**Background**
People who stream, record podcasts or take calls at a desk want better speech than a headset gives, without an audio interface. We need a USB desk microphone with its own shock mount and tilting stand, powered and read over a single cable. It is a mid-priced product: cost matters, but it stands in view and must look and feel solid. We plan 300,000 a year.

**Goals**
- Four pickup patterns, chosen on the microphone: front, all round, front and back, and stereo.
- Gain control, silent one-touch mute, a light that shows when it is live, and headphone monitoring.
- Typing and desk knocks stay out of the recording: the suspended part resonates below 20 Hz.
- The user can tilt it at least 10° forward and 45° back from upright. It holds its angle against 1 N m about the tilt axis, with no more than 1 N m of hand tightening.
- Upright, it stays standing on a 10° slope.

**Constraints**
- Upright, at most 300 mm tall, on a footprint within 150 x 150 mm.
- At most 750 g without its cable.
- USB supply: 5 V, 500 mA at most with everything on.
- Takes a USB-C plug with a grip up to 12.35 x 6.5 mm and a 3.5 mm stereo headphone plug, both at once.
- The microphone can also leave its stand and go on microphone stands (5/8-27 thread) and boom arms (3/8-16).
- Dry indoor use.

We assemble and test in house. Regular suppliers cover circuit boards, turned and headed parts, sheet and tube work, plastic and rubber moulding, die casting, machining, die-cut foam, springs, textiles, painting and plating, and catalogue electronics and fasteners.

# The design

**What has to hang, and how softly**

The 20 Hz limit shapes most of this product, so I start there. I expect the suspended body to weigh about 0.26 kg. At 20 Hz it may then see no more than 0.26 × (2π × 20)² = 4.1 N/mm.

Rubber bushes are the obvious cheap answer. A slender bush is about three times as stiff in compression as in shear, so one tuned to 20 Hz in shear gives about 35 Hz along its length. On a microphone that tilts, knocks arrive from every direction. Bushes lose.

I use two elastic cords instead, 2.5 mm thick, each zigzagging between an outer ring and four hooks on a collar round the body. The upper cord pulls its collar down and the lower one pulls up, so the body centres itself. Each cord is 280 mm long when free and pulls 2 N at 30 % stretch, which is 0.024 N/mm. Moving the body 1 mm along its axis lengthens a cord by about 5 mm over its eight runs. That gives 0.024 × 5² ≈ 0.6 N/mm, plus about 0.4 N/mm from the standing pull. Two cords make 2.0 N/mm, and √(2000/0.26)/2π ≈ 14 Hz. This assumes that the cord slides over its hooks and its ring; I return to that below.

The rings are 104 mm across with an 89 mm bore. The hooks reach 74 mm, so the body drops through the rings with 7.5 mm to spare all round. Rings and collars are glass-filled nylon mouldings. The two collars are one part, turned over, and each is open at the back, where the pattern knob or the sockets sit.

**Leaning it without dropping it**

A yoke with a pivot on each side would keep the weight over the base. It needs two arms outside the 104 mm rings and two joints in line. I take one arm behind the body and one joint, and accept that the weight moves back as the microphone leans.

The arm ends in a fork with a 10 mm gap. The frame's 8 mm lug sits in it between two 0.95 mm nylon washers, which leaves 0.1 mm so that it slides in by hand. A steel sleeve nut is the axle and an M5 knob clamps the fork. At 1 N m the screw pulls about 1/(0.2 × 0.005) = 1000 N. With a friction coefficient of 0.15, two faces and a mean radius of 6.5 mm, that holds 2 × 0.15 × 1000 × 0.0065 ≈ 1.9 N m. The prongs are over 40 mm long below the pivot, so closing the 0.1 mm uses little of the clamp force. The fork's faces are milled parallel and left bare, because the washers rub there.

A 3 mm pin across the fork, 8 mm below the pivot, runs in a notch in the lug and ends the travel at 15° forward and 55° back. The notch is open outward, so with knob and sleeve removed the microphone lifts off. It then goes on a moulded adapter with the same fork gap, tapped 5/8-27, with a bought reducer for 3/8-16. The adapter has no tilt stops.

The stand should be heavy and low. Its volume is about 53.5 cm³: some 360 g in zinc, 145 g in aluminium. Zinc die casting wins, and it forms disc, foot, arm and fork in one piece. The disc is 103 mm across and 6 mm thick, cored 2 mm deep from below between ribs. Behind the arm it runs on as a foot 24 mm wide, cored likewise. The rubber pad reaches 95 mm behind the centre, to resist tipping back.

**One tube for grille and body**

A moulded body with a separate mesh would need a joint line and a separate screen against hum. One aluminium tube, 55 mm across with a 1 mm wall, does both jobs. It is perforated as flat strip, rolled, welded along a solid side strip and painted on the outside only. The hexagonal holes are 3.2 mm across flats with webs of about 1 mm, which leaves the fields 57 % open. The knob hole and the socket opening are milled after rolling, since such large openings would go flat-sided in the rolls. A 3 mm foam sleeve behind the holes slows breath blasts.

Two capsules back to back can be mixed into three of the patterns, but they give no left and right. Three 14 mm cardioid capsules at 120°, one to the rear and two toward the front, give all four. They sit in silicone seats on a moulded carrier, level with the middle of the grille.

The lower half holds a die-cast aluminium chassis: a trough between two decks, with the main board screwed lengthwise inside. It gives threads for the board, basket, cup and collar screws and earths the tube. The sockets stand upright on the board and face a recess in the chassis 13.6 mm wide at its floor, enough for the 12.35 mm plug grip. The collar screws pass through the tube into the chassis, so they hold collar, tube and chassis together.

On the upper deck stands a translucent polycarbonate basket. It spreads light from below, carries the capsules, supports the foam and catches the cap. The cap is 2 mm ABS with a touch electrode stuck beneath it, so mute has no moving part to click.

The bottom end is the gain dial, on a bought potentiometer. A hand round a 52 mm dial can give 1.5 N m, too much to leave to the control's own stops. Lugs on dial and cup meet 21 mm from the axis, where that is 71 N, and stop the dial at about 290° of the control's 300°. The pattern knob sits on a bought four-position switch. Both push on to flatted shafts over crush ribs.

At this volume moulds and dies pay for themselves. The mouldings get even walls, draft, and hooks and cores that open along the pull; slides are kept for cross holes, windows, the lug and the adapter.

**Putting it together**

The seats go into the carrier, the capsules into the seats, the carrier into the basket, and the foam over it. Main board, light board and this head are screwed to the chassis. The cap snaps on and the tube slides up from below to meet it. Then come the gain board with its cup, the dial, the upper collar, the pattern knob, the lower collar and the collar screws.

The rings are screwed together, the washers pressed on to the lug, the body set in and the cords hooked on. The lug drops into the fork, and sleeve nut, washer and knob close the joint.

**Against the brief**

- **Patterns, gain, mute, light, monitoring:** provided for; the sound of each pattern is to be tested.
- **Resonance below 20 Hz:** met by calculation, at about 14 Hz along the axis while the cords slide over hooks and rings. Sideways they are softer, about 1 N/mm or 10 Hz. If they grip, as they will under knocks too small to drag them, cords that pull 3 N at 30 % stretch would give an estimated 21 Hz, a miss. That is why these pull 2 N, which gives 21 × √(2/3) ≈ 17 Hz even then, but lets the body sag half as far again. To be tested.
- **Tilt:** met, 15° forward and 55° back.
- **Holding 1 N m:** met by calculation, about 1.9 N m. Friction could put it anywhere from 1.4 to 2.9 N m, and the microphone's own weight uses about 0.2 of that. To be tested, also after long clamping, since nylon creeps.
- **10° slope:** met. The centre of mass is about 63 mm up and 43 mm inside the nearest line it can tip over, good for about 34°.
- **Height and footprint:** met, 253.5 mm upright on about 148 x 104 mm.
- **Mass:** met by calculation, about 695 g with the adapter against 750 g; to be weighed, as the boards' small parts aren't drawn.
- **Supply:** not shown yet. The 2 W budget allows 400 mA of the 500; the circuit's currents have to be added up, then measured with everything on.
- **Plugs and threads:** met. The sockets are 11 mm apart, so a headphone plug up to 12 mm thick fits beside the 6.5 mm USB grip; adapter and reducer give both threads.
- **Dry indoor use:** met; the bare metal is zinc, aluminium and brass, and the steel in view is blackened or nickelled.
- **Cost:** not costed; parts and tooling have to be priced before release.

The small base has a price. Leaning back 45°, the middle of the cap is 127 mm behind the base's centre. A pad that ended under the arm, 59.5 mm behind the centre, would leave it 68 mm beyond. A steady push of about 3 N straight down there would then lift the base, and less would do it at 55°. Mute needs a light tap. That topples too easily, so the base runs on behind the arm as a foot, with the pad reaching 95 mm behind the centre. With 6.4 N of weight besides the foot's own it takes (3 × 68 + 6.4 × 35.5)/32 ≈ 13 N at 45° if the body keeps its angle in the cords; it will swing back under such a push, so less topples it, and less again at 55°, where the same sum gives only about 7 N, both to be tested. If a tap for mute topples it, the back stop must come in toward 45°.

At the forward stop the dial clears the base by 5.5 mm as drawn, and sag and play take up to three quarters of that. If samples touch, the notch must end at 12°, which gives about 9 mm. Nothing but the cords limits travel along the axis. Forcing the tilt past its stop with much over 3 N m would probably bend the frame. That is only about 18 N at the cap, so it stays open: the upper ring must be stiffened at the lug. I expect a signal-to-noise ratio of about 70 dB at 1 Pa, which suits speech but not quiet studio work.

design.py (build123d, millimetres) builds the pieces and their assembly, and ends with product, the parts list, where each made piece names the folder of its shop programs. Its other words: bodies: what moves as one, the first standing still; joins: how the copies of a body hold; joints: a tree, each at 0 in the pose drawn; after: joints that move first; holds_by: the pair that keeps a setting, or hand, or load; stops: copies that meet at the end of a range; cables: drawn only; order: each copy with the way it comes from, and how far; show: about six seconds of the product at work; comes_out: pulls right out; beside: lies by the product; slings: cloth or cord fast to two bodies; in_place: wound, tied or threaded where it sits; yearly: how many are made in a year; spec: the ratings, loads, sizes and flows of such a product. Part 1 of 2:

FILE: design.py
"""USB condenser microphone in an elastic shock mount on a tilting desk stand."""
import math

from build123d import *


UP = (Align.CENTER, Align.CENTER, Align.MIN)
DOWN = (Align.CENTER, Align.CENTER, Align.MAX)
CUT = Mode.SUBTRACT
DRAFT = 1

# Stand and pivot, measured from the floor under the middle of the base
BASE_D, BASE_T, BASE_TOP, PAD_T = 103, 6, 4, 1
ARM_W, ARM_T, BEND_R = 20, 5, 10
PIVOT_X, PIVOT_Z, EYE_D = 70, 104.5, 19
BASE_BACK, BACK_W = 96, 24  # the base runs on behind the arm as a foot
FORK_GAP, FORK_Z, FORK_STOCK = 10, 60, 0.4
CHEEK_Z = PIVOT_Z - EYE_D / 2 - 1  # the fork is milled parallel down to here
EYE_BORE, SLEEVE_D, SLEEVE_L, SLEEVE_HEAD_D, SLEEVE_HEAD_H = 7.2, 7, 18, 12, 2.2  # the sleeve nut slides through both eyes
NECK_L, SLEEVE_TAPPED, SLEEVE_DRILLED = 2.2, 9, 11  # its square neck and its M5 thread
PIN_D, PIN_L, PIN_R = 3, 18, 8  # the tilt's stop pin, across the fork under the pivot
WASHER_T, STEM_D, STEM_L = 1, 10, 5
GRIP_L, GRIP_W, GRIP_H = 20, 12, 11
BOLT_L, BOLT_SUNK = 20, 10.5  # M5 bolt in the knob
TILT, TILT_FORWARD, TILT_BACK = 45.5, 15, 55  # from upright

# Adapter for boom arms and floor stands, which lies loose beside the stand
ADAPTER_AT, ADAPTER_R, ADAPTER_H, ADAPTER_EYE_Z, ADAPTER_WALL = (0, -150), 11, 19, 35, 3.4
STAND_THREAD, STAND_PITCH, STAND_DRILL, STAND_TAPPED, STAND_DRILLED = 15.875, 0.941, 14.9, 10, 12  # 5/8-27 UNS
BOOM_THREAD, BOOM_PITCH, REDUCER_L = 9.525, 1.588, 9  # 3/8-16 UNC

# Shock mount and microphone: z along the body from midway between the rings, +x to the back
RING_R, RING_IN, RING_Z, RING_H, RING_WALL = 52, 44.5, 7, 5, 1.9
RING_MID, RING_TOP = (RING_R + RING_IN) / 2, RING_Z + RING_H
RING_FLOOR = RING_TOP - RING_WALL
DIAGONALS = [45, 135, 225, 315]  # posts and hooks
SADDLES, SADDLE_R, SADDLE_Z, SLOT_FROM, SLOT_TO = [90, 180, 270], 45, 7.9, 17, 27
RING_SCREWS = [0, *DIAGONALS]
POST_D, BLOCK_W, ANCHOR = 4.5, 32, 12
REACH, LUG_T, LUG_Z = 68, 8, RING_TOP - EYE_D / 2
PEG_R, PEG_D, PEG_ANGLES = 6.3, 2.6, [-100, -50, 0, 50, 100]  # core holes in the lug's cheeks, which take the washers' pegs
FRICTION_D, FRICTION_T = EYE_D - 1, 0.95  # lug and washers slide into the fork with 0.1 to spare
CORD_D, CORD_FREE, CORD_PULL, CRIMP_D = 2.5, 280, 2, 3.2  # stretched by 30 % when fitted, to that pull in newtons
COLLAR_R, COLLAR_Z, COLLAR_H, COLLAR_GAP = 33, 24, 10, 18
HOOK_W, HOOK_IN, HOOK_OUT, BAY_W, BAY_R = 4, 34, 37, 9.6, 30.4
SCREW_Z, SCREW_SEAT, SCREW_FLAT = COLLAR_Z + COLLAR_H / 2, 30.4, 32.7
SCREW_HOLE, BACK_SCREW_X, BACK_SCREW_Y = 2.4, 27.3, 13  # the two back screws lie parallel, along the pull of the chassis's die

BODY_R, SHELL_T, SHELL_BOTTOM, SHELL_TOP = 27.5, 1, -58.5, 138.5
BORE_R, COLLAR_BORE = BODY_R - SHELL_T, BODY_R + 0.05
INSIDE_R = BORE_R - 0.2
CHASSIS_PLAY = 0.35  # a side, in the welded tube; the back screws then draw the chassis so far back, against the wall
CHASSIS_R = BORE_R - CHASSIS_PLAY
HEX_AF, HEX_STEP, HEX_Z, HEX_ROW, HEX_ROWS = 3.2, 9, 45, 3.67, 23
HEXES = [(side + HEX_STEP * (k - (17 + row % 2) / 2), HEX_Z + row * HEX_ROW)
         for side in (0, 180) for row in range(HEX_ROWS) for k in range(18 + row % 2)]
BACK_SCREW_ANGLE = math.degrees(math.asin(BACK_SCREW_Y / (BODY_R - SHELL_T / 2)))
SHELL_HOLES = [(270, 2.5), (90, 3), (BACK_SCREW_ANGLE, 4), (-BACK_SCREW_ANGLE, 4)]  # the near side's close holes set the shell, the others are wide
CAP_H, CAP_SEAM, END_R, WALL, SKIRT_H, SKIRT_R = 13, 0.3, 6, 2, 6, 24.8
DIAL_R, DIAL_Z, DIAL_H, GAIN_TURN = 25.9, -69, 12.5, 290
KNOB_D, KNOB_H, KNOB_Z, KNOB_X, KNOB_HOLE = 13, 10, 28, BODY_R + 0.6, 11.5
PORT_W, PORT_L, PORT_R, PORT_X = 14, 24, 5, 21  # socket recess
USB_Z, JACK_Z, SOCKET_H = -34.5, -23.5, 15

# Inside
BOARD_T, BOARD_X, BOARD_W, BOARD_BOTTOM, BOARD_TOP = 1.6, PORT_X - SOCKET_H, 38, -38.5, 36
BOARD_SCREWS = [(y, z) for y in (-8.5, 8.5) for z in (-SCREW_Z, SCREW_Z)]  # beside the sockets and beside the switch
DECK_BOTTOM, DECK_TOP, DECK_T, BOSS_H, BOSS_D = -43, 40, 2.4, 3, 6
DECK_SCREWS = [(17 * math.cos(math.radians(a)), 17 * math.sin(math.radians(a))) for a in (60, 180, 300)]
CAPSULE_WAY, LIGHT_WAY, CONTROL_WAY, WIRE_WAY_D = (-6.5, 11.5), (0, 0), (-6.5, -11.5), 9  # the harnesses' plugs pass through
DECK_WAYS = {DECK_BOTTOM: [CONTROL_WAY], DECK_TOP: [CAPSULE_WAY, LIGHT_WAY, CONTROL_WAY]}
DISC_R = 21.5
GAIN_Z, LIGHT_Z, TOUCH_Z = DECK_BOTTOM - BOSS_H, DECK_TOP + BOSS_H, SHELL_TOP + CAP_H - WALL
SHAFT_D, SHAFT_FLAT, FLAT_L, CRUSH = 6, 4.5, 7, 0.12
POT_H, POT_BUSH, POT_L, SWITCH_H, SWITCH_L = 6.5, 5, 19, 7, 19
CUP_T, CUP_H, STOP_R, STOP_T = 1.6, 10, 21, 1.7
CUP_Z = GAIN_Z - BOARD_T - POT_H - CUP_T
BASKET_Z, BASKET_R, BASKET_RIM, BASKET_FEET = 47.5, 22.2, 24.6, 2.9
BASKET_TOP_R, WINDOW_FROM, WINDOW_TO, WINDOW_ANGLE = 23.3, 54, 128, 142
RIM_H, BARB_W, BARB_R, BARB_LAND = 3, 10, SKIRT_R + 0.6, 1.2
FOAM_R, FOAM_T, FOAM_H = CHASSIS_R - CHASSIS_PLAY, 3, 92  # it grips the basket and lies within the deck's rim
CAPSULE_D, CAPSULE_H, CAPSULE_Z, CAPSULE_ANGLES = 14, 6.3, 86, [0, 120, 240]
CARRIER_Z, CARRIER_R, PLATFORM_Z, SEAT_D, SEAT_LIP = BASKET_Z + WALL, 9.5, 72, 16, 1.5
FOOT_R, FOOT_FLAT, LEAD_R, LEAD_ANGLE = 4, 3, 6.2, 120

# Pins and headers on the boards
POT_PINS, POT_LUGS, LUG_HOLE = [(-2.5, 7.5), (0, 7.5), (2.5, 7.5)], [(-4.8, 0), (4.8, 0)], 1.8
SWITCH_PINS = [(x, y) for y in (-4.5, 4.5) for x in (-4, -2, 0, 2, 4)]
JACK_PINS = [(-3, -2), (3, -2), (0, 3)]
USB_LEGS = [(x, y) for x in (-2.4, 2.4) for y in (-2.15, 2.15)]
USB_PEGS, USB_PEG_HOLE = [(-3.75, 0), (3.75, 0)], 0.66
PIN_HOLE, CAPSULE_PADS = 1, [-1.5, 1.5]
HEADER_PITCH = 1  # JST SH; each header is its middle and its number of pins
MAIN_TO_CAPSULES, MAIN_TO_LIGHTS, MAIN_TO_GAIN = ((12.5, 22), 6), ((-12.5, -22), 7), ((-15, -34), 3)
GAIN_HEADER, LIGHT_HEADER, TOUCH_HEADER = ((CONTROL_WAY[0], -CONTROL_WAY[1]), 3), (LIGHT_WAY, 3), ((0, 15), 4)


def polar(r, angle, z):
    return Vector(r, 0, z).rotate(Axis.Z, angle)


def radial(r, angle, z):
    """A place on a cylinder about z, with its own z pointing outward and its own y up."""
    return Rot(0, 0, angle) * Plane.YZ.offset(r).location * Pos(0, z)


def collar_screws(z):
    """Where the heads of a collar's four screws bear."""
    return [*[radial(SCREW_SEAT, a, z) for a in (90, 270)], *[radial(BACK_SCREW_X, 0, z) * Pos(s * BACK_SCREW_Y, 0) for s in (-1, 1)]]


def lean(depth, degrees=DRAFT):
    return depth * math.tan(math.radians(degrees))


def d_shape(play=0.0):
    """Section of a 6 mm control shaft, its flat toward +y."""
    with BuildSketch() as section:
        Circle(SHAFT_D / 2 + play)
        with Locations((0, SHAFT_FLAT + play)):
            Rectangle(SHAFT_D, SHAFT_D, mode=CUT)
    return section.sketch


def shaft_seat():
    # The bore of a hub, its mouth at z = 0; three ribs are crushed by the shaft
    with BuildPart() as seat:
        for z, play in ((0, 0.12), (FLAT_L, 0.05)):
            with BuildSketch(Plane.XY.offset(z)):
                add(d_shape(play))
        loft(ruled=True)
        rib = SHAFT_D / 2 + 0.25 - CRUSH
        with Locations((0, rib + SHAFT_FLAT - SHAFT_D, 0), polar(rib, 220, 0), polar(rib, 320, 0)):
            Cone(0.22, 0.29, FLAT_L, align=UP, mode=CUT)
    return seat.part


def fork_slot():
    """The slot between the arm's prongs as it is cast, seen along x."""
    top = PIVOT_Z + EYE_D
    with BuildSketch() as slot:
        Polygon(*[(s * (FORK_GAP / 2 - FORK_STOCK + lean(z - PIVOT_Z, 0.8)), z) for s, z in ((-1, FORK_Z), (1, FORK_Z), (1, top), (-1, top))], align=None)
        fillet(slot.vertices().group_by(Axis.Y)[0], 2.5)
    return slot.sketch


def neck_pocket():
    # Keeps the sleeve nut's square neck from turning; its mouth is at z = 0
    with BuildPart() as pocket:
        with BuildSketch():
            RectangleRounded(SLEEVE_D + 0.5, SLEEVE_D + 0.5, 0.5)
        extrude(amount=-NECK_L - 0.3, taper=2)
    return pocket.part


def stand_casting():
    top, front, back = PAD_T + BASE_T, PIVOT_X - ARM_T / 2, PIVOT_X + ARM_T / 2
    root, toe, heel = top - 0.5, front - BEND_R - 1, back + BEND_R + 1  # the arm's bends run out just below the base's top
    with BuildPart() as arm:
        with BuildSketch(Plane.XZ) as side:
            Polygon((toe, root - 3), (heel, root - 3), (heel, root), (back, root), (back, PIVOT_Z), (front, PIVOT_Z), (front, root), (toe, root), align=None)
            for x in (front, back):
                fillet(side.vertices().sort_by_distance((x, root, 0))[0], BEND_R)
            with Locations((PIVOT_X, PIVOT_Z)):
                Circle(EYE_D / 2)
            fillet(side.vertices().filter_by_position(Axis.Y, PIVOT_Z - EYE_D, PIVOT_Z - 1), 4)
        extrude(amount=ARM_W / 2, both=True, taper=DRAFT)
        fillet([e for f in arm.faces().filter_by(Axis.Y) for e in f.edges() if e.center().Z > top], 0.6)
        with BuildSketch(Plane.YZ):
            add(fork_slot())
        extrude(amount=PIVOT_X + EYE_D, mode=CUT)
        with Locations(Location((PIVOT_X, ARM_W / 2, PIVOT_Z), (-90, 0, 0))):
            add(neck_pocket(), mode=CUT)
    with BuildPart() as stand:
        with BuildSketch(Plane.XY.offset(PAD_T)) as plan:
            Circle(BASE_D / 2)
            Rectangle(BASE_BACK, BACK_W, align=(Align.MIN, Align.CENTER))
            fillet(plan.vertices().filter_by_position(Axis.X, 0, BASE_D), 5)
        extrude(amount=BASE_T, taper=DRAFT)
        fillet(stand.edges().group_by(Axis.Z)[-1], 0.8)
        with BuildPart(mode=CUT) as pockets:  # cored out between a rim, a hub and six ribs
            with BuildSketch(Plane.XY.offset(PAD_T)) as fields:
                Circle(BASE_D / 2 - 5)
                Circle(18, mode=CUT)
                with PolarLocations(BASE_D / 4, 6):
                    Rectangle(BASE_D / 2, 3, mode=CUT)
                fillet(fields.vertices(), 2.5)
                Circle(15)
                with Locations(((BASE_D / 2 + BASE_BACK - 5) / 2, 0)):  # and under the foot
                    RectangleRounded(BASE_BACK - 5 - BASE_D / 2, BACK_W - 10, 2.5)
            extrude(amount=BASE_T - BASE_TOP, taper=4)
            fillet(pockets.edges().group_by(Axis.Z)[-1], 0.8)
        add(arm.part)
    return stand.part


def make_stand():
    with BuildPart() as stand:
        add(stand_casting())
        with Locations((PIVOT_X, 0, CHEEK_Z)):
            Box(2 * EYE_D, FORK_GAP, 2 * EYE_D, align=UP, mode=CUT)
        with Locations(Location((PIVOT_X, 0, PIVOT_Z), (90, 0, 0))):
            Cylinder(EYE_BORE / 2, ARM_W, mode=CUT)
            with Locations((0, -PIN_R)):
                Cylinder(PIN_D / 2, ARM_W, mode=CUT)
    return stand.part


def make_pad():
    with BuildPart() as pad:
        with BuildSketch() as plan:
            Circle(BASE_D / 2 - 1.5)
            Rectangle(BASE_BACK - 1, BACK_W - 2, align=(Align.MIN, Align.CENTER))  # runs on under the foot, against tipping back
            fillet(plan.vertices().filter_by_position(Axis.X, 0, BASE_D), 4)
        extrude(amount=PAD_T)
    return pad.part


def washer(outside, bore, thick):
    with BuildPart() as ring:
        Cylinder(outside / 2, thick, align=UP)
        Hole(bore / 2)
    return ring.part


def stop_notch(play):
    # The stop pin's way round the pivot, about -x. Its ends are the tilt's stops; it is open outward, so the lug lifts off
    half = (TILT_FORWARD + TILT_BACK) / 2 - math.degrees(0.1 / PIN_R)
    with BuildSketch() as notch:
        with BuildLine(mode=Mode.PRIVATE):
            arc = CenterArc((0, 0), PIN_R, 180 - half, 2 * half)
        SlotArc(arc, PIN_D + 2 * play)
        lip = half + math.degrees((PIN_D / 2 + play - 0.35) / PIN_R)
        add(ring_sector(PIN_R + 0.5, EYE_D / 2 + 2, 180 - lip, 180 + lip))
    return notch.sketch


def make_friction_washer():
    # Its pegs are pressed into the lug's cheek at z = 0, and its face rubs on the fork
    with BuildPart() as disc:
        Cone(FRICTION_D / 2, FRICTION_D / 2 - 0.3, FRICTION_T, align=UP)
        Hole(EYE_BORE / 2 + 0.05)
        extrude(stop_notch(0.3), FRICTION_T, mode=CUT)
        with Locations(*[polar(PEG_R, a, 0) for a in PEG_ANGLES]):
            Cone(PEG_D / 2 - 0.02, PEG_D / 2 + 0.04, 1.6, align=DOWN)
    return disc.part


def sleeve_blank():
    # The pivot's axle; its head bears on the far eye at z = 0
    with BuildPart() as blank:
        Cylinder(SLEEVE_HEAD_D / 2, SLEEVE_HEAD_H, align=UP)
        chamfer(blank.edges().group_by(Axis.Z)[-1], 0.6)
        Cylinder(SLEEVE_D / 2, SLEEVE_L, align=DOWN)
        chamfer(blank.edges().group_by(Axis.Z)[0], 0.4)
        with BuildSketch():
            Rectangle(SLEEVE_D, SLEEVE_D)
            Circle(SLEEVE_D / 2 + 1, mode=Mode.INTERSECT)
        extrude(amount=-NECK_L)
    return blank.part


def make_sleeve_nut():
    with BuildPart() as nut:
        add(sleeve_blank())
        with Locations((0, 0, -SLEEVE_L)):
            Cylinder(2.5, SLEEVE_TAPPED, align=UP, mode=CUT)
            Cylinder(2.1, SLEEVE_DRILLED, align=UP, mode=CUT)
    return nut.part


def make_stop_pin():
    with BuildPart() as pin:  # its grooves grip the far eye and are drawn plain; its plain end slides in the near eye
        Cylinder(PIN_D / 2, PIN_L)
        chamfer(pin.edges().filter_by(GeomType.CIRCLE), 0.3)
    return pin.part


def adapter_slot():
    top = ADAPTER_EYE_Z + 2 * EYE_D
    with BuildPart() as slot:
        with BuildSketch(Plane.YZ) as section:
            Polygon(*[(s * (FORK_GAP / 2 + lean(z - ADAPTER_EYE_Z + EYE_D / 2, 0.6)), z)
                      for s, z in ((-1, ADAPTER_H), (1, ADAPTER_H), (1, top), (-1, top))], align=None)
            fillet(section.vertices().group_by(Axis.Y)[0], 1)
        extrude(amount=ADAPTER_R + 2, both=True)
    return slot.part


def adapter_socket(mouth, end):
    """A hole that ends in a drill's point."""
    with BuildPart() as socket:
        with BuildSketch(Plane.XZ):
            Polygon((0, 0), (mouth / 2, 0), (end / 2, STAND_DRILLED), (0, STAND_DRILLED + 0.3 * STAND_DRILL), align=None)
        revolve(axis=Axis.Z)
    return socket.part


def adapter_moulding():
    # The stand's fork on a threaded socket; it takes the same sleeve nut and knob
    cheek = FORK_GAP / 2 + ADAPTER_WALL
    with BuildPart() as adapter:
        with BuildSketch(Plane.XZ):
            Polygon((0, 0), (ADAPTER_R, 0), (ADAPTER_R, ADAPTER_H - 4), (FORK_GAP / 2, ADAPTER_H + 0.5), (0, ADAPTER_H + 0.5), align=None)
        revolve(axis=Axis.Z)
        with BuildSketch(Plane.XZ) as side:
            with Locations((0, ADAPTER_EYE_Z)):
                Circle(EYE_D / 2)
                Rectangle(13, ADAPTER_EYE_Z - STAND_DRILLED, align=(Align.CENTER, Align.MAX))
            fillet(side.vertices().filter_by_position(Axis.Y, ADAPTER_H, ADAPTER_EYE_Z - 1), 4)
        extrude(amount=cheek, both=True, taper=DRAFT)
        with Locations(*[Location((0, s * ARM_W / 2, ADAPTER_EYE_Z), (-s * 90, 0, 0)) for s in (-1, 1)]):
            Cone(SLEEVE_HEAD_D / 2 + 1, SLEEVE_HEAD_D / 2 + 0.5, ARM_W / 2 - cheek, align=DOWN)
            Cone(EYE_BORE / 2 - 0.05, EYE_BORE / 2 + 0.05, ARM_W / 2, align=DOWN, mode=CUT)
        with Locations(Location((0, ARM_W / 2, ADAPTER_EYE_Z), (-90, 0, 0))):
            add(neck_pocket(), mode=CUT)
        add([adapter_slot(), adapter_socket(STAND_DRILL - 0.2, STAND_DRILL - 0.6)], mode=CUT)
    return adapter.part


def make_adapter():
    with BuildPart() as adapter:
        add(adapter_moulding())
        add(adapter_socket(STAND_DRILL, STAND_DRILL), mode=CUT)
        Cylinder(STAND_THREAD / 2, STAND_TAPPED, align=UP, mode=CUT)  # for the 5/8-27 stud of a microphone stand
    return adapter.part


def make_reducer():
    with BuildPart() as bush:  # for the 3/8-16 stud of a boom arm; a coin turns it out
        add(washer(STAND_THREAD, BOOM_THREAD, REDUCER_L))
        Box(STAND_THREAD, 2, 1.5, align=UP, mode=CUT)
    return bush.part


def make_bolt():
    with BuildPart() as bolt:
        with BuildSketch():
            RegularPolygon(4, 6, major_radius=False)
        extrude(amount=3.5)
        Cylinder(2.5, BOLT_L, align=DOWN)
        chamfer(bolt.edges().group_by(Axis.Z)[0], 0.6)
    return bolt.part


def make_pivot_knob():
    """Moulded over the head of the bolt; its stem bears on the washer at z = 0."""
    with BuildPart() as knob:
        for z, less in ((STEM_L, 0), (STEM_L + GRIP_H, lean(GRIP_H))):
            with BuildSketch(Plane.XY.offset(z)):
                Ellipse(GRIP_L / 2 - less, GRIP_W / 2 - less)
        loft()
        fillet(knob.edges().group_by(Axis.Z)[-1], 0.4)
        Cone(STEM_D / 2 - lean(STEM_L), STEM_D / 2, STEM_L, align=UP)
        with Locations(*[(s * 7, 0, STEM_L) for s in (-1, 1)]):
            Cone(1.5, 1.3, GRIP_H - 3, align=UP, mode=CUT)  # cored from behind
        with Locations((0, 0, BOLT_SUNK)):
            add(make_bolt(), mode=CUT)
    return knob.part


def ring_sector(inner, outer, start, end):
    with BuildSketch() as sector:
        with BuildLine():
            outside = CenterArc((0, 0), outer, start, end - start)
            inside = CenterArc((0, 0), inner, start, end - start)
            Line(inside @ 0, outside @ 0)
            Line(inside @ 1, outside @ 1)
        make_face()
    return sector.sketch

def ring(block_bottom):
    """A channel, open toward the other ring, with three saddles for the cord and a keyhole over a pocket for each of its ends."""
    inner, outer = RING_IN + RING_WALL, RING_R - RING_WALL
    with BuildPart() as saddle:
        for r, width, crest in ((RING_MID - 0.7, 1.4, SADDLE_Z), (RING_IN, RING_WALL, SADDLE_Z - 1.8)):  # rib and guard
            with BuildPart() as arch:
                with BuildSketch(Plane.XY.offset(RING_FLOOR + 0.5 if crest == SADDLE_Z else RING_Z)):
                    add(ring_sector(r, r + width, -SLOT_FROM, SLOT_FROM))
                extrude(amount=-RING_H)
                with Locations(radial(RING_MID, 0, crest + SADDLE_R)):
                    Cylinder(SADDLE_R, 20, mode=Mode.INTERSECT)
    with BuildPart() as part:
        with BuildSketch(Plane.XZ) as section:
            with Locations((RING_MID, RING_Z)):
                Trapezoid(RING_R - RING_IN, RING_H, 90 - DRAFT, align=(Align.CENTER, Align.MIN))
            fillet(section.vertices().group_by(Axis.Y)[-1], 0.9)
        revolve(axis=Axis.Z)
        if block_bottom < RING_Z:
            with BuildSketch(Plane.XY.offset(RING_Z)) as block:
                add(ring_sector(RING_IN + 0.1, RING_R - 0.1, -30, 30))
                Rectangle(4 * RING_R, BLOCK_W, mode=Mode.INTERSECT)
                fillet(block.vertices(), 1.2)
            extrude(amount=block_bottom - RING_Z, taper=0.6)
        with BuildSketch(Plane.XY.offset(RING_Z)):
            add(ring_sector(inner, outer, 22, 338))
        extrude(amount=RING_FLOOR - RING_Z, taper=DRAFT, mode=CUT)
        with BuildSketch(Plane.XY.offset(RING_FLOOR)):  # a thicker floor where the ring is twisted most
            add([ring_sector(inner - 0.5, outer + 0.5, *sorted((s * 20, s * 61))) for s in (-1, 1)])
        extrude(amount=-1.3)
        with BuildSketch(Plane.XY.offset(block_bottom)):
            add([ring_sector(inner - 0.1, outer + 0.1, *sorted((s * 3.5, s * (ANCHOR + 2.3)))) for s in (-1, 1)])
        extrude(amount=RING_FLOOR - block_bottom, taper=0.6, mode=CUT)
        with Locations(*[Rot(0, 0, a) for a in SADDLES]):
            add(saddle.part)
        with BuildSketch(Plane.XY.offset(RING_FLOOR)):
            add([ring_sector(inner + 0.07, outer - 0.07, a + start, a + end)
                 for a in SADDLES for start, end in ((SLOT_FROM, SLOT_TO), (-SLOT_TO, -SLOT_FROM))])
            for half, start, end in ((CRIMP_D / 2 + 0.2, 4, 9), (CORD_D / 2 - 0.05, 8, ANCHOR + 2)):  # the cord's pull keeps its stop from the wide end
                add([ring_sector(RING_MID - half, RING_MID + half, *sorted((s * start, s * end))) for s in (-1, 1)])
        extrude(amount=RING_WALL, mode=CUT)
    return part.part


def cheeks():
    """The lug's two faces, with z outward and the middle of the stop pin's way at -x."""
    up = Vector(0, 0, 1).rotate(Axis.Y, (TILT_FORWARD - TILT_BACK) / 2)
    return [Plane((REACH, s * LUG_T / 2, LUG_Z), up, (0, s, 0)).location for s in (-1, 1)]

def cheek_cores():
    # Half of the lug's bore and stop notch, and the core holes under a washer
    with BuildPart() as cores:
        extrude(stop_notch(0.1), -LUG_T / 2)
        Cone(EYE_BORE / 2, EYE_BORE / 2 + 0.05, LUG_T / 2, align=DOWN)
        with Locations(*[polar(PEG_R, a, 0) for a in PEG_ANGLES]):
            Cone(PEG_D / 2 - 0.1, PEG_D / 2, 2.8, align=DOWN)
    return cores.part


def make_upper_ring():
    with BuildPart() as lug:
        with BuildSketch(Plane.XZ):
            with Locations((REACH, LUG_Z)):
                Circle(EYE_D / 2)
                Rectangle(REACH - RING_R + 1.5, EYE_D, align=(Align.MAX, Align.CENTER))
        extrude(amount=LUG_T / 2, both=True)
        fillet([e for f in lug.faces().filter_by(Axis.Y) for e in f.edges() if e.center().X > RING_R], 0.6)
        with Locations(*cheeks()):
            add(cheek_cores(), mode=CUT)
        with BuildSketch(Plane.XY.offset(-RING_Z)):  # cored out from below
            with Locations((RING_R + 3, 0)):
                RectangleRounded(8, 4.2, 1)
        extrude(amount=EYE_D - WALL, taper=0.6, mode=CUT)
    with BuildPart() as upper:
        add([ring(-RING_Z), lug.part])
        with Locations(*[polar(RING_MID, a, -RING_Z) for a in DIAGONALS]):
            Cone(POST_D / 2 - 0.1, POST_D / 2 + 0.08, RING_Z + RING_FLOOR, align=UP)
        with Locations(*[polar(RING_MID, a, -RING_Z) for a in RING_SCREWS]):
            Cone(0.9, 0.78, 12, align=UP, mode=CUT)
    return upper.part


def make_lower_ring():
    with BuildPart() as lower:
        add(ring(RING_Z))
        with Locations(*[polar(RING_MID, a, RING_Z) for a in DIAGONALS]):
            Cone(3.3, 3.4, RING_FLOOR - RING_Z, align=UP)
        with Locations(*[polar(RING_MID, a, RING_TOP) for a in RING_SCREWS]):
            CounterBoreHole(1.2, 2.3, 2, RING_H)
    return lower.part


def make_cord():
    """Runs from one crimped end over the four hooks and three saddles to the other."""
    def over_hook(hook, side):
        return Vector(HOOK_IN - 1, side * 2.6, SCREW_Z - 1.1).rotate(Axis.Z, hook)

    def on_saddle(middle, turn):
        r = SADDLE_R + CORD_D / 2 - 0.1
        along, drop = r * math.sin(math.radians(turn)), r * math.cos(math.radians(turn))
        return polar(RING_MID, middle + math.degrees(math.asin(along / RING_MID)), SADDLE_Z + SADDLE_R - drop)

    exits = [polar(46.6, ANCHOR + 3.5, RING_TOP + 1.6),
             *[polar(46.8, a + s * (SLOT_TO - 2), RING_TOP + 1.3) for a in SADDLES for s in (-1, 1)],
             polar(46.6, -ANCHOR - 3.5, RING_TOP + 1.6)]
    ends = [polar(RING_MID, s * ANCHOR, RING_FLOOR) for s in (1, -1)]
    with BuildPart() as cord:
        with BuildLine():
            rises = [Line(exits[2 * k], over_hook(a, -1)) for k, a in enumerate(DIAGONALS)]
            falls = [Line(over_hook(a, 1), exits[2 * k + 1]) for k, a in enumerate(DIAGONALS)]
            for rise, fall in zip(rises, falls):
                Spline(rise @ 1, fall @ 0, tangents=[rise % 1, fall % 0])
            for fall, a, rise in zip(falls, SADDLES, rises[1:]):
                down, up = (polar(RING_MID - 0.1, a + s * (SLOT_TO - 5), RING_FLOOR + 1.3) for s in (-1, 1))
                Spline(fall @ 1, down, *[on_saddle(a, turn) for turn in range(-15, 16, 5)], up, rise @ 0, tangents=[fall % 1, rise % 0])
            Spline(ends[0], rises[0] @ 0, tangents=[(0, 0, 1), rises[0] % 0])
            Spline(falls[-1] @ 1, ends[1], tangents=[falls[-1] % 1, (0, 0, -1)])
        with BuildSketch(Plane(ends[0])):
            Circle(CORD_D / 2)
        sweep()
        with Locations(*ends):
            Cylinder(CRIMP_D / 2, 4, align=DOWN)  # crimped end stops
    return cord.part


def collar_hole():
    """For a screw whose head bears at z = 0."""
    with BuildPart() as hole:
        Cone(2.2, 2.35, 5, align=UP)
        Cone(SCREW_HOLE / 2 - 0.1, SCREW_HOLE / 2, 5, align=DOWN)
    return hole.part


def make_collar():
    """A band, open at the back, ribbed on the side that faces the rings."""
    with BuildPart() as hook:
        with BuildSketch():
            with Locations(((HOOK_IN + HOOK_OUT) / 2, 0)):
                Rectangle(HOOK_OUT - HOOK_IN, HOOK_W)
        extrude(amount=COLLAR_H, taper=0.6)
        fillet(hook.edges().group_by(Axis.Z)[1], 0.4)
        with BuildSketch(Plane.YZ.offset(BAY_R - 1)):
            SlotOverall(7.5, HOOK_W - 0.3, rotation=90)
        extrude(amount=HOOK_IN - BAY_R + 1.6)
        split(bisect_by=Plane.XY)
    with BuildPart() as collar:
        with BuildSketch(Plane.XZ) as section:
            Polygon((COLLAR_BORE + 0.1, 0), (COLLAR_R, 0), (COLLAR_R - 0.1, COLLAR_H), (COLLAR_BORE, COLLAR_H), align=None)
            fillet(section.vertices().sort_by_distance((COLLAR_R, COLLAR_H, 0))[0], 0.7)
        revolve(axis=Axis.Z)
        with BuildSketch():
            Rectangle(2 * COLLAR_R, COLLAR_GAP, align=(Align.MIN, Align.CENTER))
            with PolarLocations(BAY_R, 4, DIAGONALS[0]):
                Rectangle(5, BAY_W, align=(Align.MIN, Align.CENTER))
            with PolarLocations(SCREW_FLAT, 2, 90):
                Rectangle(2, BAY_W + 2, align=(Align.MIN, Align.CENTER))
        extrude(amount=COLLAR_H, taper=-0.6, mode=CUT)
        with BuildSketch():
            with Locations(*[Rot(0, 0, s * a) * Pos(COLLAR_R - 4.7, 0) for s in (-1, 1) for a in (63, 71, 79, 101, 109, 117, 152, 160, 168, 176)]):
                Rectangle(6, 2.8)
        extrude(amount=COLLAR_H - 1.8, taper=0.6, mode=CUT)
        with Locations(*[Rot(0, 0, a) for a in DIAGONALS]):
            add(hook.part)
        with Locations(*collar_screws(COLLAR_H / 2)):
            add(collar_hole(), mode=CUT)
    return collar.part


def make_shell():
    with BuildPart() as punch:
        with BuildSketch(Plane.XY.offset(-1)):
            RegularPolygon(HEX_AF / 2, 6, major_radius=False, rotation=30)
        extrude(amount=2)
    with BuildPart() as shell:
        with Locations((0, 0, SHELL_BOTTOM)):
            add(washer(2 * BODY_R, 2 * BORE_R, SHELL_TOP - SHELL_BOTTOM))
        for angle, d in SHELL_HOLES:
            with Locations(*[radial(BODY_R, angle, s * SCREW_Z) for s in (-1, 1)]):
                Cylinder(d / 2, 4, mode=CUT)
        with BuildSketch(Plane.YZ):
            with Locations((0, KNOB_Z)):
                Circle(KNOB_HOLE / 2)
            with Locations((0, -SCREW_Z)):
                RectangleRounded(PORT_W, PORT_L, PORT_R)
        extrude(amount=BODY_R + 1, mode=CUT)
        with Locations(*[radial(BORE_R + SHELL_T / 2, a, z) for a, z in HEXES]):
            add(punch.part, mode=CUT)
    return shell.part


def make_foam():
    return washer(2 * FOAM_R, 2 * (FOAM_R - FOAM_T), FOAM_H)


def cap_window():
    # Takes a barb of the basket
    with BuildPart() as window:
        with Locations((0, SKIRT_R - 2, -0.2)):
            Box(BARB_W + 0.6, BODY_R, RIM_H - 0.15, align=(Align.CENTER, Align.MIN, Align.MAX))
    return window.part


def make_cap():
    """Its shoulder lies on the shell at z = 0."""
    ceiling = CAP_H - WALL
    with BuildPart() as cap:
        with BuildSketch(Plane.XZ) as section:
            Polygon((0, ceiling), (SKIRT_R - 0.2, ceiling), (SKIRT_R, -SKIRT_H), (INSIDE_R - 0.1, -SKIRT_H),
                    (INSIDE_R, 0), (BODY_R - CAP_SEAM, 0), (BODY_R, CAP_SEAM), (BODY_R - 0.15, CAP_H), (0, CAP_H), align=None)
            fillet(section.vertices().sort_by_distance((BODY_R, CAP_H, 0))[0], END_R)
            fillet(section.vertices().sort_by_distance((SKIRT_R, ceiling, 0))[0], 3)
        revolve(axis=Axis.Z)
        with PolarLocations(0, 2):
            add(cap_window(), mode=CUT)
    return cap.part


def stop_shape(angle):
    # A lug on the dial and one on the cup meet end to end, 5 degrees before the potentiometer's own stops
    half = (360 - GAIN_TURN) / 4 + 0.15
    return ring_sector(STOP_R - STOP_T / 2, STOP_R + STOP_T / 2, angle - half, angle + half)


def make_dial():
    hub_top = GAIN_Z - BOARD_T - POT_L + FLAT_L - DIAL_Z
    with BuildPart() as dial:
        Cone(DIAL_R - lean(DIAL_H), DIAL_R, DIAL_H, align=UP)
        fillet(dial.edges().group_by(Axis.Z)[0], END_R)
        offset(amount=-WALL, openings=dial.faces().sort_by(Axis.Z)[-1])
        with Locations((0, 0, WALL)):
            Cone(4.9, 4.8, hub_top - WALL, align=UP)
        with Locations(Location((0, 0, hub_top), (180, 0, 90))):
            add(shaft_seat(), mode=CUT)
        with BuildSketch(Plane.XY.offset(WALL - 0.5)):
            add(stop_shape(180))
        extrude(amount=DIAL_H - WALL, taper=0.6)
        for k in range(5):  # gain marks, growing with the gain
            with Locations(radial(DIAL_R, 195 - 30 * k, 8)):
                Cylinder(0.5 + 0.15 * k, 0.5, mode=CUT)
    return dial.part


def make_pattern_knob():
    stem = KNOB_X - (BOARD_X + SWITCH_L - FLAT_L)
    with BuildPart() as knob:
        Cone(KNOB_D / 2, KNOB_D / 2 - 0.12, KNOB_H, align=UP)
        fillet(knob.edges().group_by(Axis.Z)[-1], 0.8)
        with PolarLocations(KNOB_D / 2 + 0.1, 30):
            Cone(0.3, 0.42, KNOB_H, align=UP, mode=CUT)
        with Locations((0, KNOB_D / 4, KNOB_H)):
            Box(0.8, 4, 0.6, mode=CUT)  # pointer
        with Locations((0, 0, -stem)):
            Cone(4.45, 4.6, stem, align=UP)
            add(shaft_seat(), mode=CUT)
        with BuildSketch(Plane.XY.offset(FLAT_L - stem)):
            add(d_shape(-0.2))
        extrude(amount=stem + KNOB_H - FLAT_L - WALL, taper=DRAFT, mode=CUT)
    return knob.part


def chassis_room():
    """What the front half of the die takes out between the decks."""
    low, high, spread = DECK_BOTTOM + DECK_T + 0.4, DECK_TOP - DECK_T - 0.4, lean(2 * BODY_R, 0.8)
    with BuildPart() as pads:
        for front, y, width in ((-3, 24, 7), (17, BACK_SCREW_Y, 5)):  # for the collar screws
            with BuildSketch(Plane.YZ.offset(front)):
                with GridLocations(2 * y, 2 * SCREW_Z, 2, 2):
                    RectangleRounded(width, 5, 1)
            extrude(amount=BODY_R - front, taper=-1.5)
        with Locations(*[Plane.YZ.offset(BOARD_X).location * Pos(at) for at in BOARD_SCREWS]):
            Cone(BOSS_D / 2 - 0.2, BOSS_D / 2 + 0.4, BODY_R - BOARD_X, align=UP)
        with BuildSketch(Plane.YZ.offset(PORT_X - 1.5)):
            with Locations((0, -SCREW_Z)):
                RectangleRounded(PORT_W + 3, PORT_L + 3, PORT_R + 1.5)
        extrude(amount=BODY_R - PORT_X + 1.5, taper=-3)
    with BuildPart() as room:
        with BuildSketch(Plane.XY.offset(DECK_BOTTOM)):
            with Locations((CHASSIS_PLAY, 0)):
                Circle(CHASSIS_R - WALL)
                Rectangle(BODY_R, 2 * BODY_R, align=(Align.MAX, Align.CENTER))
        extrude(amount=DECK_TOP - DECK_BOTTOM)
        with BuildSketch(Plane.XZ):
            Polygon((BODY_R, low), (BODY_R, high), (-BODY_R, high + spread), (-BODY_R, low - spread), align=None)
        extrude(amount=BODY_R, both=True, mode=Mode.INTERSECT)
        add(pads.part, mode=CUT)
    return room.part


def chassis_casting():
    # A trough between two decks
    with BuildPart() as chassis:
        with Locations((CHASSIS_PLAY, 0, DECK_BOTTOM)):
            Cylinder(CHASSIS_R, DECK_TOP - DECK_BOTTOM, align=UP)  # the collar screws clamp the shell on it, and so earth it
        chamfer(chassis.edges().group_by(Axis.Z)[0], 1)  # leads the shell on
        add(chassis_room(), mode=CUT)
        for z, way in ((DECK_BOTTOM, 180), (DECK_TOP, 0)):
            with Locations(*[Location((*at, z), (way, 0, 0)) for at in DECK_SCREWS]):
                Cone(BOSS_D / 2 + 0.2, BOSS_D / 2, BOSS_H, align=UP)
            with Locations(*[Location((*at, z), (way, 0, 0)) for at in DECK_WAYS[z]]):
                Cylinder(WIRE_WAY_D / 2, 4, align=DOWN, mode=CUT)
        with BuildSketch(Plane.YZ.offset(PORT_X)):
            with Locations((0, -SCREW_Z)):
                RectangleRounded(PORT_W - 0.4, PORT_L - 0.4, PORT_R - 0.2)
        extrude(amount=BODY_R - PORT_X, taper=-3, mode=CUT)
        with BuildSketch(Plane.YZ.offset(PORT_X - 2)):
            with Locations((0, USB_Z)):
                SlotOverall(9.5, 3.8)  # round the shell of a USB Type-C receptacle
            with Locations((0, JACK_Z)):
                Circle(3.3)
            with Locations((0, KNOB_Z)):
                Circle(KNOB_HOLE / 2 - 0.7)
        extrude(amount=BODY_R - PORT_X + 2, taper=-2, mode=CUT)
    return chassis.part


# Tapped holes of the chassis: place, thread, tap drill, depth of thread, depth drilled
CHASSIS_HOLES = [
    *[(place * Pos(0, 0, -3.5), 2, 1.6, 8, 8.5) for s in (-1, 1) for place in collar_screws(s * SCREW_Z)],
    *[(Location((BOARD_X, *at), (0, -90, 0)), 2.5, 2.05, 5.5, 7.5) for at in BOARD_SCREWS],
    *[(Location((*at, z), (way, 0, 0)), 2.5, 2.05, 7, 7.5) for at in DECK_SCREWS for z, way in ((GAIN_Z, 180), (LIGHT_Z, 0))]]


def make_chassis():
    with BuildPart() as chassis:
        add(chassis_casting())
        for place, thread, drill, tapped, drilled in CHASSIS_HOLES:
            with Locations(place):
                Cylinder(thread / 2, tapped, align=DOWN, mode=CUT)
                Cylinder(drill / 2, drilled, align=DOWN, mode=CUT)
    return chassis.part


def make_cup():
    # Closes the shell under the gain board and carries the dial's stop
    with BuildPart() as cup:
        Cone(INSIDE_R - 0.15, INSIDE_R, CUP_H, align=UP)
        with Locations((0, 0, CUP_T)):
            Cone(INSIDE_R - CUP_T - 0.1, INSIDE_R - CUP_T + 0.1, CUP_H, align=UP, mode=CUT)
        with Locations(*[(*at, CUP_T) for at in DECK_SCREWS]):
            Cone(BOSS_D / 2, BOSS_D / 2 - 0.15, POT_H, align=UP)
        with Locations(*DECK_SCREWS):
            Cone(1.35, 1.45, CUP_T + POT_H, align=UP, mode=CUT)
        Hole(3.65)
        with BuildSketch():
            add(stop_shape(0))
        extrude(amount=-5.5, taper=0.6)
    return cup.part


def foot_shape(play=0.0):
    with BuildSketch() as foot:
        Circle(FOOT_R + play)
        with Locations((FOOT_FLAT + play + FOOT_R, 0)):
            Rectangle(2 * FOOT_R, 2 * FOOT_R, mode=CUT)
    return foot.sketch


def basket_window():
    with BuildPart() as window:
        with BuildSketch(Plane.XZ):
            Polygon((0, WINDOW_FROM), (50, WINDOW_FROM - 1), (50, WINDOW_TO + 1), (0, WINDOW_TO), align=None)
        extrude(amount=BODY_R, both=True)
        with BuildSketch():
            add(ring_sector(BASKET_R / 2, 60, -WINDOW_ANGLE / 2, WINDOW_ANGLE / 2))
        extrude(amount=SHELL_TOP, mode=Mode.INTERSECT)
    return window.part


def make_basket():
    # Spreads the light, carries the capsules and the cap, and keeps the foam round
    rim = SHELL_TOP - RIM_H
    with BuildPart() as barbs:
        with BuildSketch(Plane.XZ):
            Polygon((BASKET_RIM - 1, rim), (BARB_R, rim), (BARB_R, rim + BARB_LAND), (BASKET_RIM - 0.1, SHELL_TOP - 0.3), (BASKET_RIM - 1, SHELL_TOP - 0.3), align=None)
        revolve(axis=Axis.Z)
        Box(BARB_W, 2 * BODY_R, SHELL_TOP, align=UP, mode=Mode.INTERSECT)
    with BuildPart() as basket:
        with BuildSketch(Plane.XZ):
            Polygon((0, BASKET_Z), (BASKET_R, BASKET_Z), (BASKET_TOP_R, rim), (BASKET_RIM, rim), (BASKET_RIM, SHELL_TOP),
                    (BASKET_TOP_R - WALL, SHELL_TOP), (BASKET_R - WALL, CARRIER_Z), (0, CARRIER_Z), align=None)
        revolve(axis=Axis.Z)
        add(barbs.part)
        with PolarLocations(0, 2):
            add(basket_window(), mode=CUT)
        with Locations(*[(*at, BASKET_Z) for at in DECK_SCREWS]):
            Cone(BOSS_D / 2 - 0.2, BOSS_D / 2 - 0.1, BASKET_FEET, align=DOWN)
        with Locations(*[(*at, CARRIER_Z) for at in DECK_SCREWS]):
            Cone(1.45, 1.35, WALL + BASKET_FEET, align=DOWN, mode=CUT)
        with BuildSketch(Plane.XY.offset(CARRIER_Z)):
            add(foot_shape(1.4))
            add(foot_shape(0.1), mode=CUT)
        extrude(amount=2)
        with Locations((0, 0, CARRIER_Z)):
            Hole(1.6, WALL)
        with Locations((*CAPSULE_WAY, CARRIER_Z), (*CONTROL_WAY, CARRIER_Z)):
            Hole(WIRE_WAY_D / 2, WALL)
    return basket.part


def make_carrier():
    # A hollow post with a fork for each capsule's seat
    outside, mouth = SEAT_D / 2 + WALL, SEAT_D / 2 - 0.2
    with BuildPart() as holder:
        with BuildSketch(Plane.XY.offset(PLATFORM_Z)):
            with Locations((CARRIER_R, 0)):
                Rectangle(WALL, 2 * outside + 0.4)
        extrude(amount=CAPSULE_Z + 5 - PLATFORM_Z, taper=0.6)
        with BuildSketch(Plane.YZ):
            with Locations((0, CAPSULE_Z)):
                Circle(SEAT_D / 2)
                Polygon((-mouth, 0), (mouth, 0), (mouth, 2.2), (mouth + 0.8, 5), (-mouth - 0.8, 5), (-mouth, 2.2), align=None)
        extrude(amount=BODY_R, mode=CUT)
    with BuildPart() as carrier:
        with BuildSketch(Plane.XY.offset(CARRIER_Z)):
            add(foot_shape())
        extrude(amount=PLATFORM_Z - CARRIER_Z, taper=-0.6)
        with BuildSketch(Plane.XY.offset(PLATFORM_Z)):
            Polygon(*[Vector(CARRIER_R + WALL / 2, s * (outside + 0.2)).rotate(Axis.Z, a) for a in CAPSULE_ANGLES for s in (-1, 1)], align=None)
        extrude(amount=-WALL, taper=0.6)
        with Locations(*[(*at, PLATFORM_Z) for at in DECK_SCREWS]):
            Hole(4, WALL)  # for the screwdriver
        with Locations(polar(LEAD_R, LEAD_ANGLE, PLATFORM_Z)):
            Hole(1.6, WALL)  # for the capsules' leads
        with Locations(*[Rot(0, 0, a) for a in CAPSULE_ANGLES]):
            add(holder.part)
        with Locations((-0.4, 0, PLATFORM_Z)):
            Cone(2, 2.2, PLATFORM_Z - CARRIER_Z - 11, align=DOWN, mode=CUT)
        with Locations((0, 0, CARRIER_Z)):
            Cone(1.17, 1.08, 9, align=UP, mode=CUT)
    return carrier.part


def make_seat():
    # Grips a capsule and sits in a fork of the carrier by its groove
    bore, groove, lip, half, end = CAPSULE_D / 2 - 0.25, SEAT_D / 2 + 0.15, SEAT_D / 2 + 1.1, WALL / 2 - 0.15, CAPSULE_H / 2
    with BuildPart() as seat:
        with BuildSketch(Plane.XZ):
            Polygon((bore - 1, -end - 1), (groove, -end - 1), (lip, -half - SEAT_LIP), (lip, -half), (groove, -half), (groove, half),
                    (lip, half), (lip, end), (bore, end), (bore, -end), (bore - 1, -end), align=None)
        revolve(axis=Axis.Z)
    return seat.part

def make_capsule():
    with BuildPart() as capsule:
        Cylinder(CAPSULE_D / 2, CAPSULE_H)
        chamfer(capsule.edges().filter_by(GeomType.CIRCLE), 0.3)
        with Locations((0, 0, CAPSULE_H / 2)):
            with PolarLocations(3.8, 8):
                Hole(0.8, 0.4)
        with Locations(*[(x, 0, -CAPSULE_H / 2) for x in CAPSULE_PADS]):
            Cylinder(0.9, 0.3, align=DOWN)
    return capsule.part


def board(outline, *holes):
    with BuildPart() as bare:
        add(extrude(outline, BOARD_T))
        for d, places in holes:
            with Locations(*places):
                Hole(d / 2)
    return bare.part


def shifted(places, y):
    return [(u, v + y) for u, v in places]


def make_main_board():
    with BuildSketch() as outline:
        with Locations((0, (BOARD_BOTTOM + BOARD_TOP) / 2)):
            RectangleRounded(BOARD_W, BOARD_TOP - BOARD_BOTTOM, 1)
    return board(outline.sketch, (2.7, BOARD_SCREWS), (0.7, shifted(USB_LEGS, USB_Z)), (USB_PEG_HOLE, shifted(USB_PEGS, USB_Z)),
                 (PIN_HOLE, shifted(SWITCH_PINS, KNOB_Z) + shifted(JACK_PINS, JACK_Z)))


def make_gain_board():
    return board(Circle(DISC_R), (2.7, DECK_SCREWS), (PIN_HOLE, POT_PINS), (LUG_HOLE, POT_LUGS))


def make_light_board():
    return board(Circle(DISC_R), (2.7, DECK_SCREWS), (WIRE_WAY_D, [CAPSULE_WAY, CONTROL_WAY]))


def make_touch_board():
    return board(Circle(DISC_R))


def pins(places, d=PIN_HOLE - 0.2, long=3):
    return [Pos(at) * Solid.make_cylinder(d / 2, long, Plane.XY.offset(-long)) for at in places]

def make_usb_socket():
    with BuildPart() as socket:  # USB Type-C receptacle: mouth 8.34 x 2.56, tongue 6.69 x 0.7, 6.2 deep
        with BuildSketch():
            SlotOverall(8.94, 3.16)
        extrude(amount=SOCKET_H)
        Box(6, 5, 1, align=UP)
        add(pins(USB_LEGS, 0.6) + pins(USB_PEGS, 0.5, 0.8))
        with BuildSketch(Plane.XY.offset(SOCKET_H)):
            SlotOverall(8.34, 2.56)
        extrude(amount=-6.2, mode=CUT)
        Box(6.69, 0.7, SOCKET_H - 1.4, align=UP)
    return socket.part


def make_jack_socket():
    with BuildPart() as socket:  # for a 3.5 mm stereo plug, 14 long
        Box(8, 8, SOCKET_H - 2, align=UP)
        Cylinder(3, SOCKET_H, align=UP)
        add(pins(JACK_PINS))
        Hole(1.8)
    return socket.part


def control_body(wide, high, bush, places):
    with BuildPart() as body:
        Box(wide, wide, high, align=UP)
        fillet(body.edges().filter_by(Axis.Z), 0.8)
        Cylinder(3.5, high + bush, align=UP)
        if places is POT_PINS:
            Box(7, 8.2, 2, align=(Align.CENTER, Align.MIN, Align.MIN))
            add(pins(POT_LUGS, LUG_HOLE - 0.3))
        add(pins(places))
        with Locations((0, 0, high - 2)):
            Cylinder(SHAFT_D / 2 + 0.05, 20, align=UP, mode=CUT)
            Cylinder(4.3, 1.2, align=UP, mode=CUT)
    return body.part


def control_shaft(high, length):
    with BuildPart() as shaft:
        with Locations((0, 0, high - 1.9)):
            Cylinder(SHAFT_D / 2, length - FLAT_L - high + 1.9, align=UP)
            Cylinder(4.2, 1, align=UP)
        with BuildSketch(Plane.XY.offset(length)):
            add(d_shape())
        extrude(amount=-FLAT_L)
    return shaft.part


def make_pot_nut():
    with BuildPart() as nut:
        with BuildSketch():
            RegularPolygon(5, 6, major_radius=False)
        extrude(amount=2)
        Hole(3.5)
    return nut.part


def screw(d, length, head_d, head_h):
    """A pan head screw with a cross recess."""
    with BuildPart() as part:
        Cylinder(head_d / 2, head_h, align=UP)
        fillet(part.edges().group_by(Axis.Z)[-1], 0.55 * head_h)
        Cylinder(d / 2, length, align=DOWN)
        with BuildSketch(Plane.XY.offset(head_h)):
            Rectangle(0.55 * head_d, 0.5)
            Rectangle(0.5, 0.55 * head_d)
        extrude(amount=-0.55 * head_h, mode=CUT)
    return part.part


OVER = Rot(180, 0, 0)
PIVOT = Location((PIVOT_X, 0, PIVOT_Z), (90, 0, 0))  # its z points to the knob
KNOB = PIVOT * Pos(0, 0, ARM_W / 2 + WASHER_T) * Rot(0, 0, 90)
MIC = Pos(PIVOT_X, 0, PIVOT_Z) * Rot(0, TILT, 0) * Pos(-REACH, 0, -LUG_Z)
MAIN = MIC * radial(BOARD_X - BOARD_T, 0, 0)
GAIN, LIGHT, TOUCH = MIC * Pos(0, 0, GAIN_Z) * OVER, MIC * Pos(0, 0, LIGHT_Z), MIC * Pos(0, 0, TOUCH_Z) * OVER
POT, SWITCH = GAIN * Pos(0, 0, BOARD_T), MAIN * Pos(0, KNOB_Z, BOARD_T)
CAPSULES = [MIC * radial(CARRIER_R, a, CAPSULE_Z) for a in CAPSULE_ANGLES]

if __name__ == "__main__":
    collar, cord, seat, capsule, friction_washer = make_collar(), make_cord(), make_seat(), make_capsule(), make_friction_washer()
    collar_screw, ring_screw = screw(2, 8, 4, 1.6), screw(2.2, 9.5, 4.2, 1.8)
    board_screw, basket_screw, cup_screw = (screw(2.5, length, 5, 2.1) for length in (6, 12, 16))
    assembly = Compound(children=[
        Location() * make_stand(),  # Stand-1
        Location() * make_pad(),  # Pad-1
        PIVOT * OVER * Pos(0, 0, ARM_W / 2) * make_sleeve_nut(),  # Sleeve nut-1
        PIVOT * Pos(0, -PIN_R) * make_stop_pin(),  # Stop pin-1
        *[MIC * cheek * friction_washer for cheek in cheeks()],  # Friction washer
        PIVOT * Pos(0, 0, ARM_W / 2) * washer(10, 5.3, WASHER_T),  # Knob washer-1
        KNOB * make_pivot_knob(),  # Pivot knob-1
        KNOB * Pos(0, 0, BOLT_SUNK) * make_bolt(),  # Pivot bolt-1
        MIC * make_upper_ring(),  # Upper ring-1
        MIC * OVER * make_lower_ring(),  # Lower ring-1
        *[MIC * OVER * Pos(polar(RING_MID, a, RING_TOP - 2)) * ring_screw for a in RING_SCREWS],  # Ring screw
        *[MIC * side * cord for side in (Location(), OVER)],  # Cord
        *[MIC * side * Pos(0, 0, COLLAR_Z) * collar for side in (Location(), OVER)],  # Collar
        *[MIC * place * collar_screw for s in (1, -1) for place in collar_screws(s * SCREW_Z)],  # Collar screw
        MIC * make_shell(),  # Shell-1
        MIC * Pos(0, 0, DECK_TOP) * make_foam(),  # Foam-1
        MIC * Pos(0, 0, SHELL_TOP) * make_cap(),  # Cap-1
        TOUCH * make_touch_board(),  # Touch board-1
        MIC * make_chassis(),  # Chassis-1
        MAIN * make_main_board(),  # Main board-1
        *[MAIN * Pos(at) * OVER * board_screw for at in BOARD_SCREWS],  # Board screw
        MAIN * Pos(0, USB_Z, BOARD_T) * make_usb_socket(),  # USB socket-1
        MAIN * Pos(0, JACK_Z, BOARD_T) * make_jack_socket(),  # Headphone socket-1
        SWITCH * control_body(10, SWITCH_H, 4, SWITCH_PINS),  # Pattern switch-1
        SWITCH * control_shaft(SWITCH_H, SWITCH_L),  # Switch shaft-1
        MIC * radial(KNOB_X, 0, KNOB_Z) * make_pattern_knob(),  # Pattern knob-1
        LIGHT * make_light_board(),  # Light board-1
        MIC * make_basket(),  # Basket-1
        *[MIC * Pos(*at, CARRIER_Z) * basket_screw for at in DECK_SCREWS],  # Basket screw
        MIC * make_carrier(),  # Carrier-1
        MIC * Pos(0, 0, BASKET_Z) * OVER * screw(2.9, 9.5, 5.5, 2.4),  # Carrier screw-1
        *[place * seat for place in CAPSULES],  # Seat
        *[place * capsule for place in CAPSULES],  # Capsule
        GAIN * make_gain_board(),  # Gain board-1
        POT * control_body(9.5, POT_H, POT_BUSH, POT_PINS),  # Potentiometer-1
        POT * Rot(0, 0, 90) * control_shaft(POT_H, POT_L),  # Potentiometer shaft-1
        POT * Pos(0, 0, POT_H + CUP_T) * make_pot_nut(),  # Potentiometer nut-1
        MIC * Pos(0, 0, CUP_Z) * make_cup(),  # Cup-1
        *[MIC * Pos(*at, CUP_Z) * OVER * cup_screw for at in DECK_SCREWS],  # Cup screw
        MIC * Pos(0, 0, DIAL_Z) * make_dial(),  # Gain dial-1
        Pos(ADAPTER_AT) * make_adapter(),  # Adapter-1
        Pos(ADAPTER_AT) * make_reducer(),  # Thread reducer-1
    ])


def at(place, *point):
    return [round(v, 3) for v in (place * Pos(*point)).position]


def way(x, y, z):
    """A direction of the microphone's own."""
    return [round(v, 5) for v in Vector(x, y, z).rotate(Axis.Y, TILT)]


def copies(name, count, first=1):
    return [f"{name}-{k}" for k in range(first, first + count)]


def put(names, side, travel):
    return {"put": [names] if isinstance(names, str) else names, "from": side, "travel": travel}


TOP, BOTTOM, BACK, FRONT = way(0, 0, 1), way(0, 0, -1), way(1, 0, 0), way(-1, 0, 0)


def rising(hole, k, z):
    """The place of a harness's wire k in a hole through the decks."""
    return ["mic", at(MIC, *(Vector(hole) + polar(1, 90 * k, z))), TOP]


def contact(board, header, pin, z, heading):
    (x, y), count = header
    return ["mic", at(board, x + (pin - (count - 1) / 2) * HEADER_PITCH, y, z), heading]


def wire(d, finish, *through):
    return {"d": d, "finish": finish, "through": list(through)}
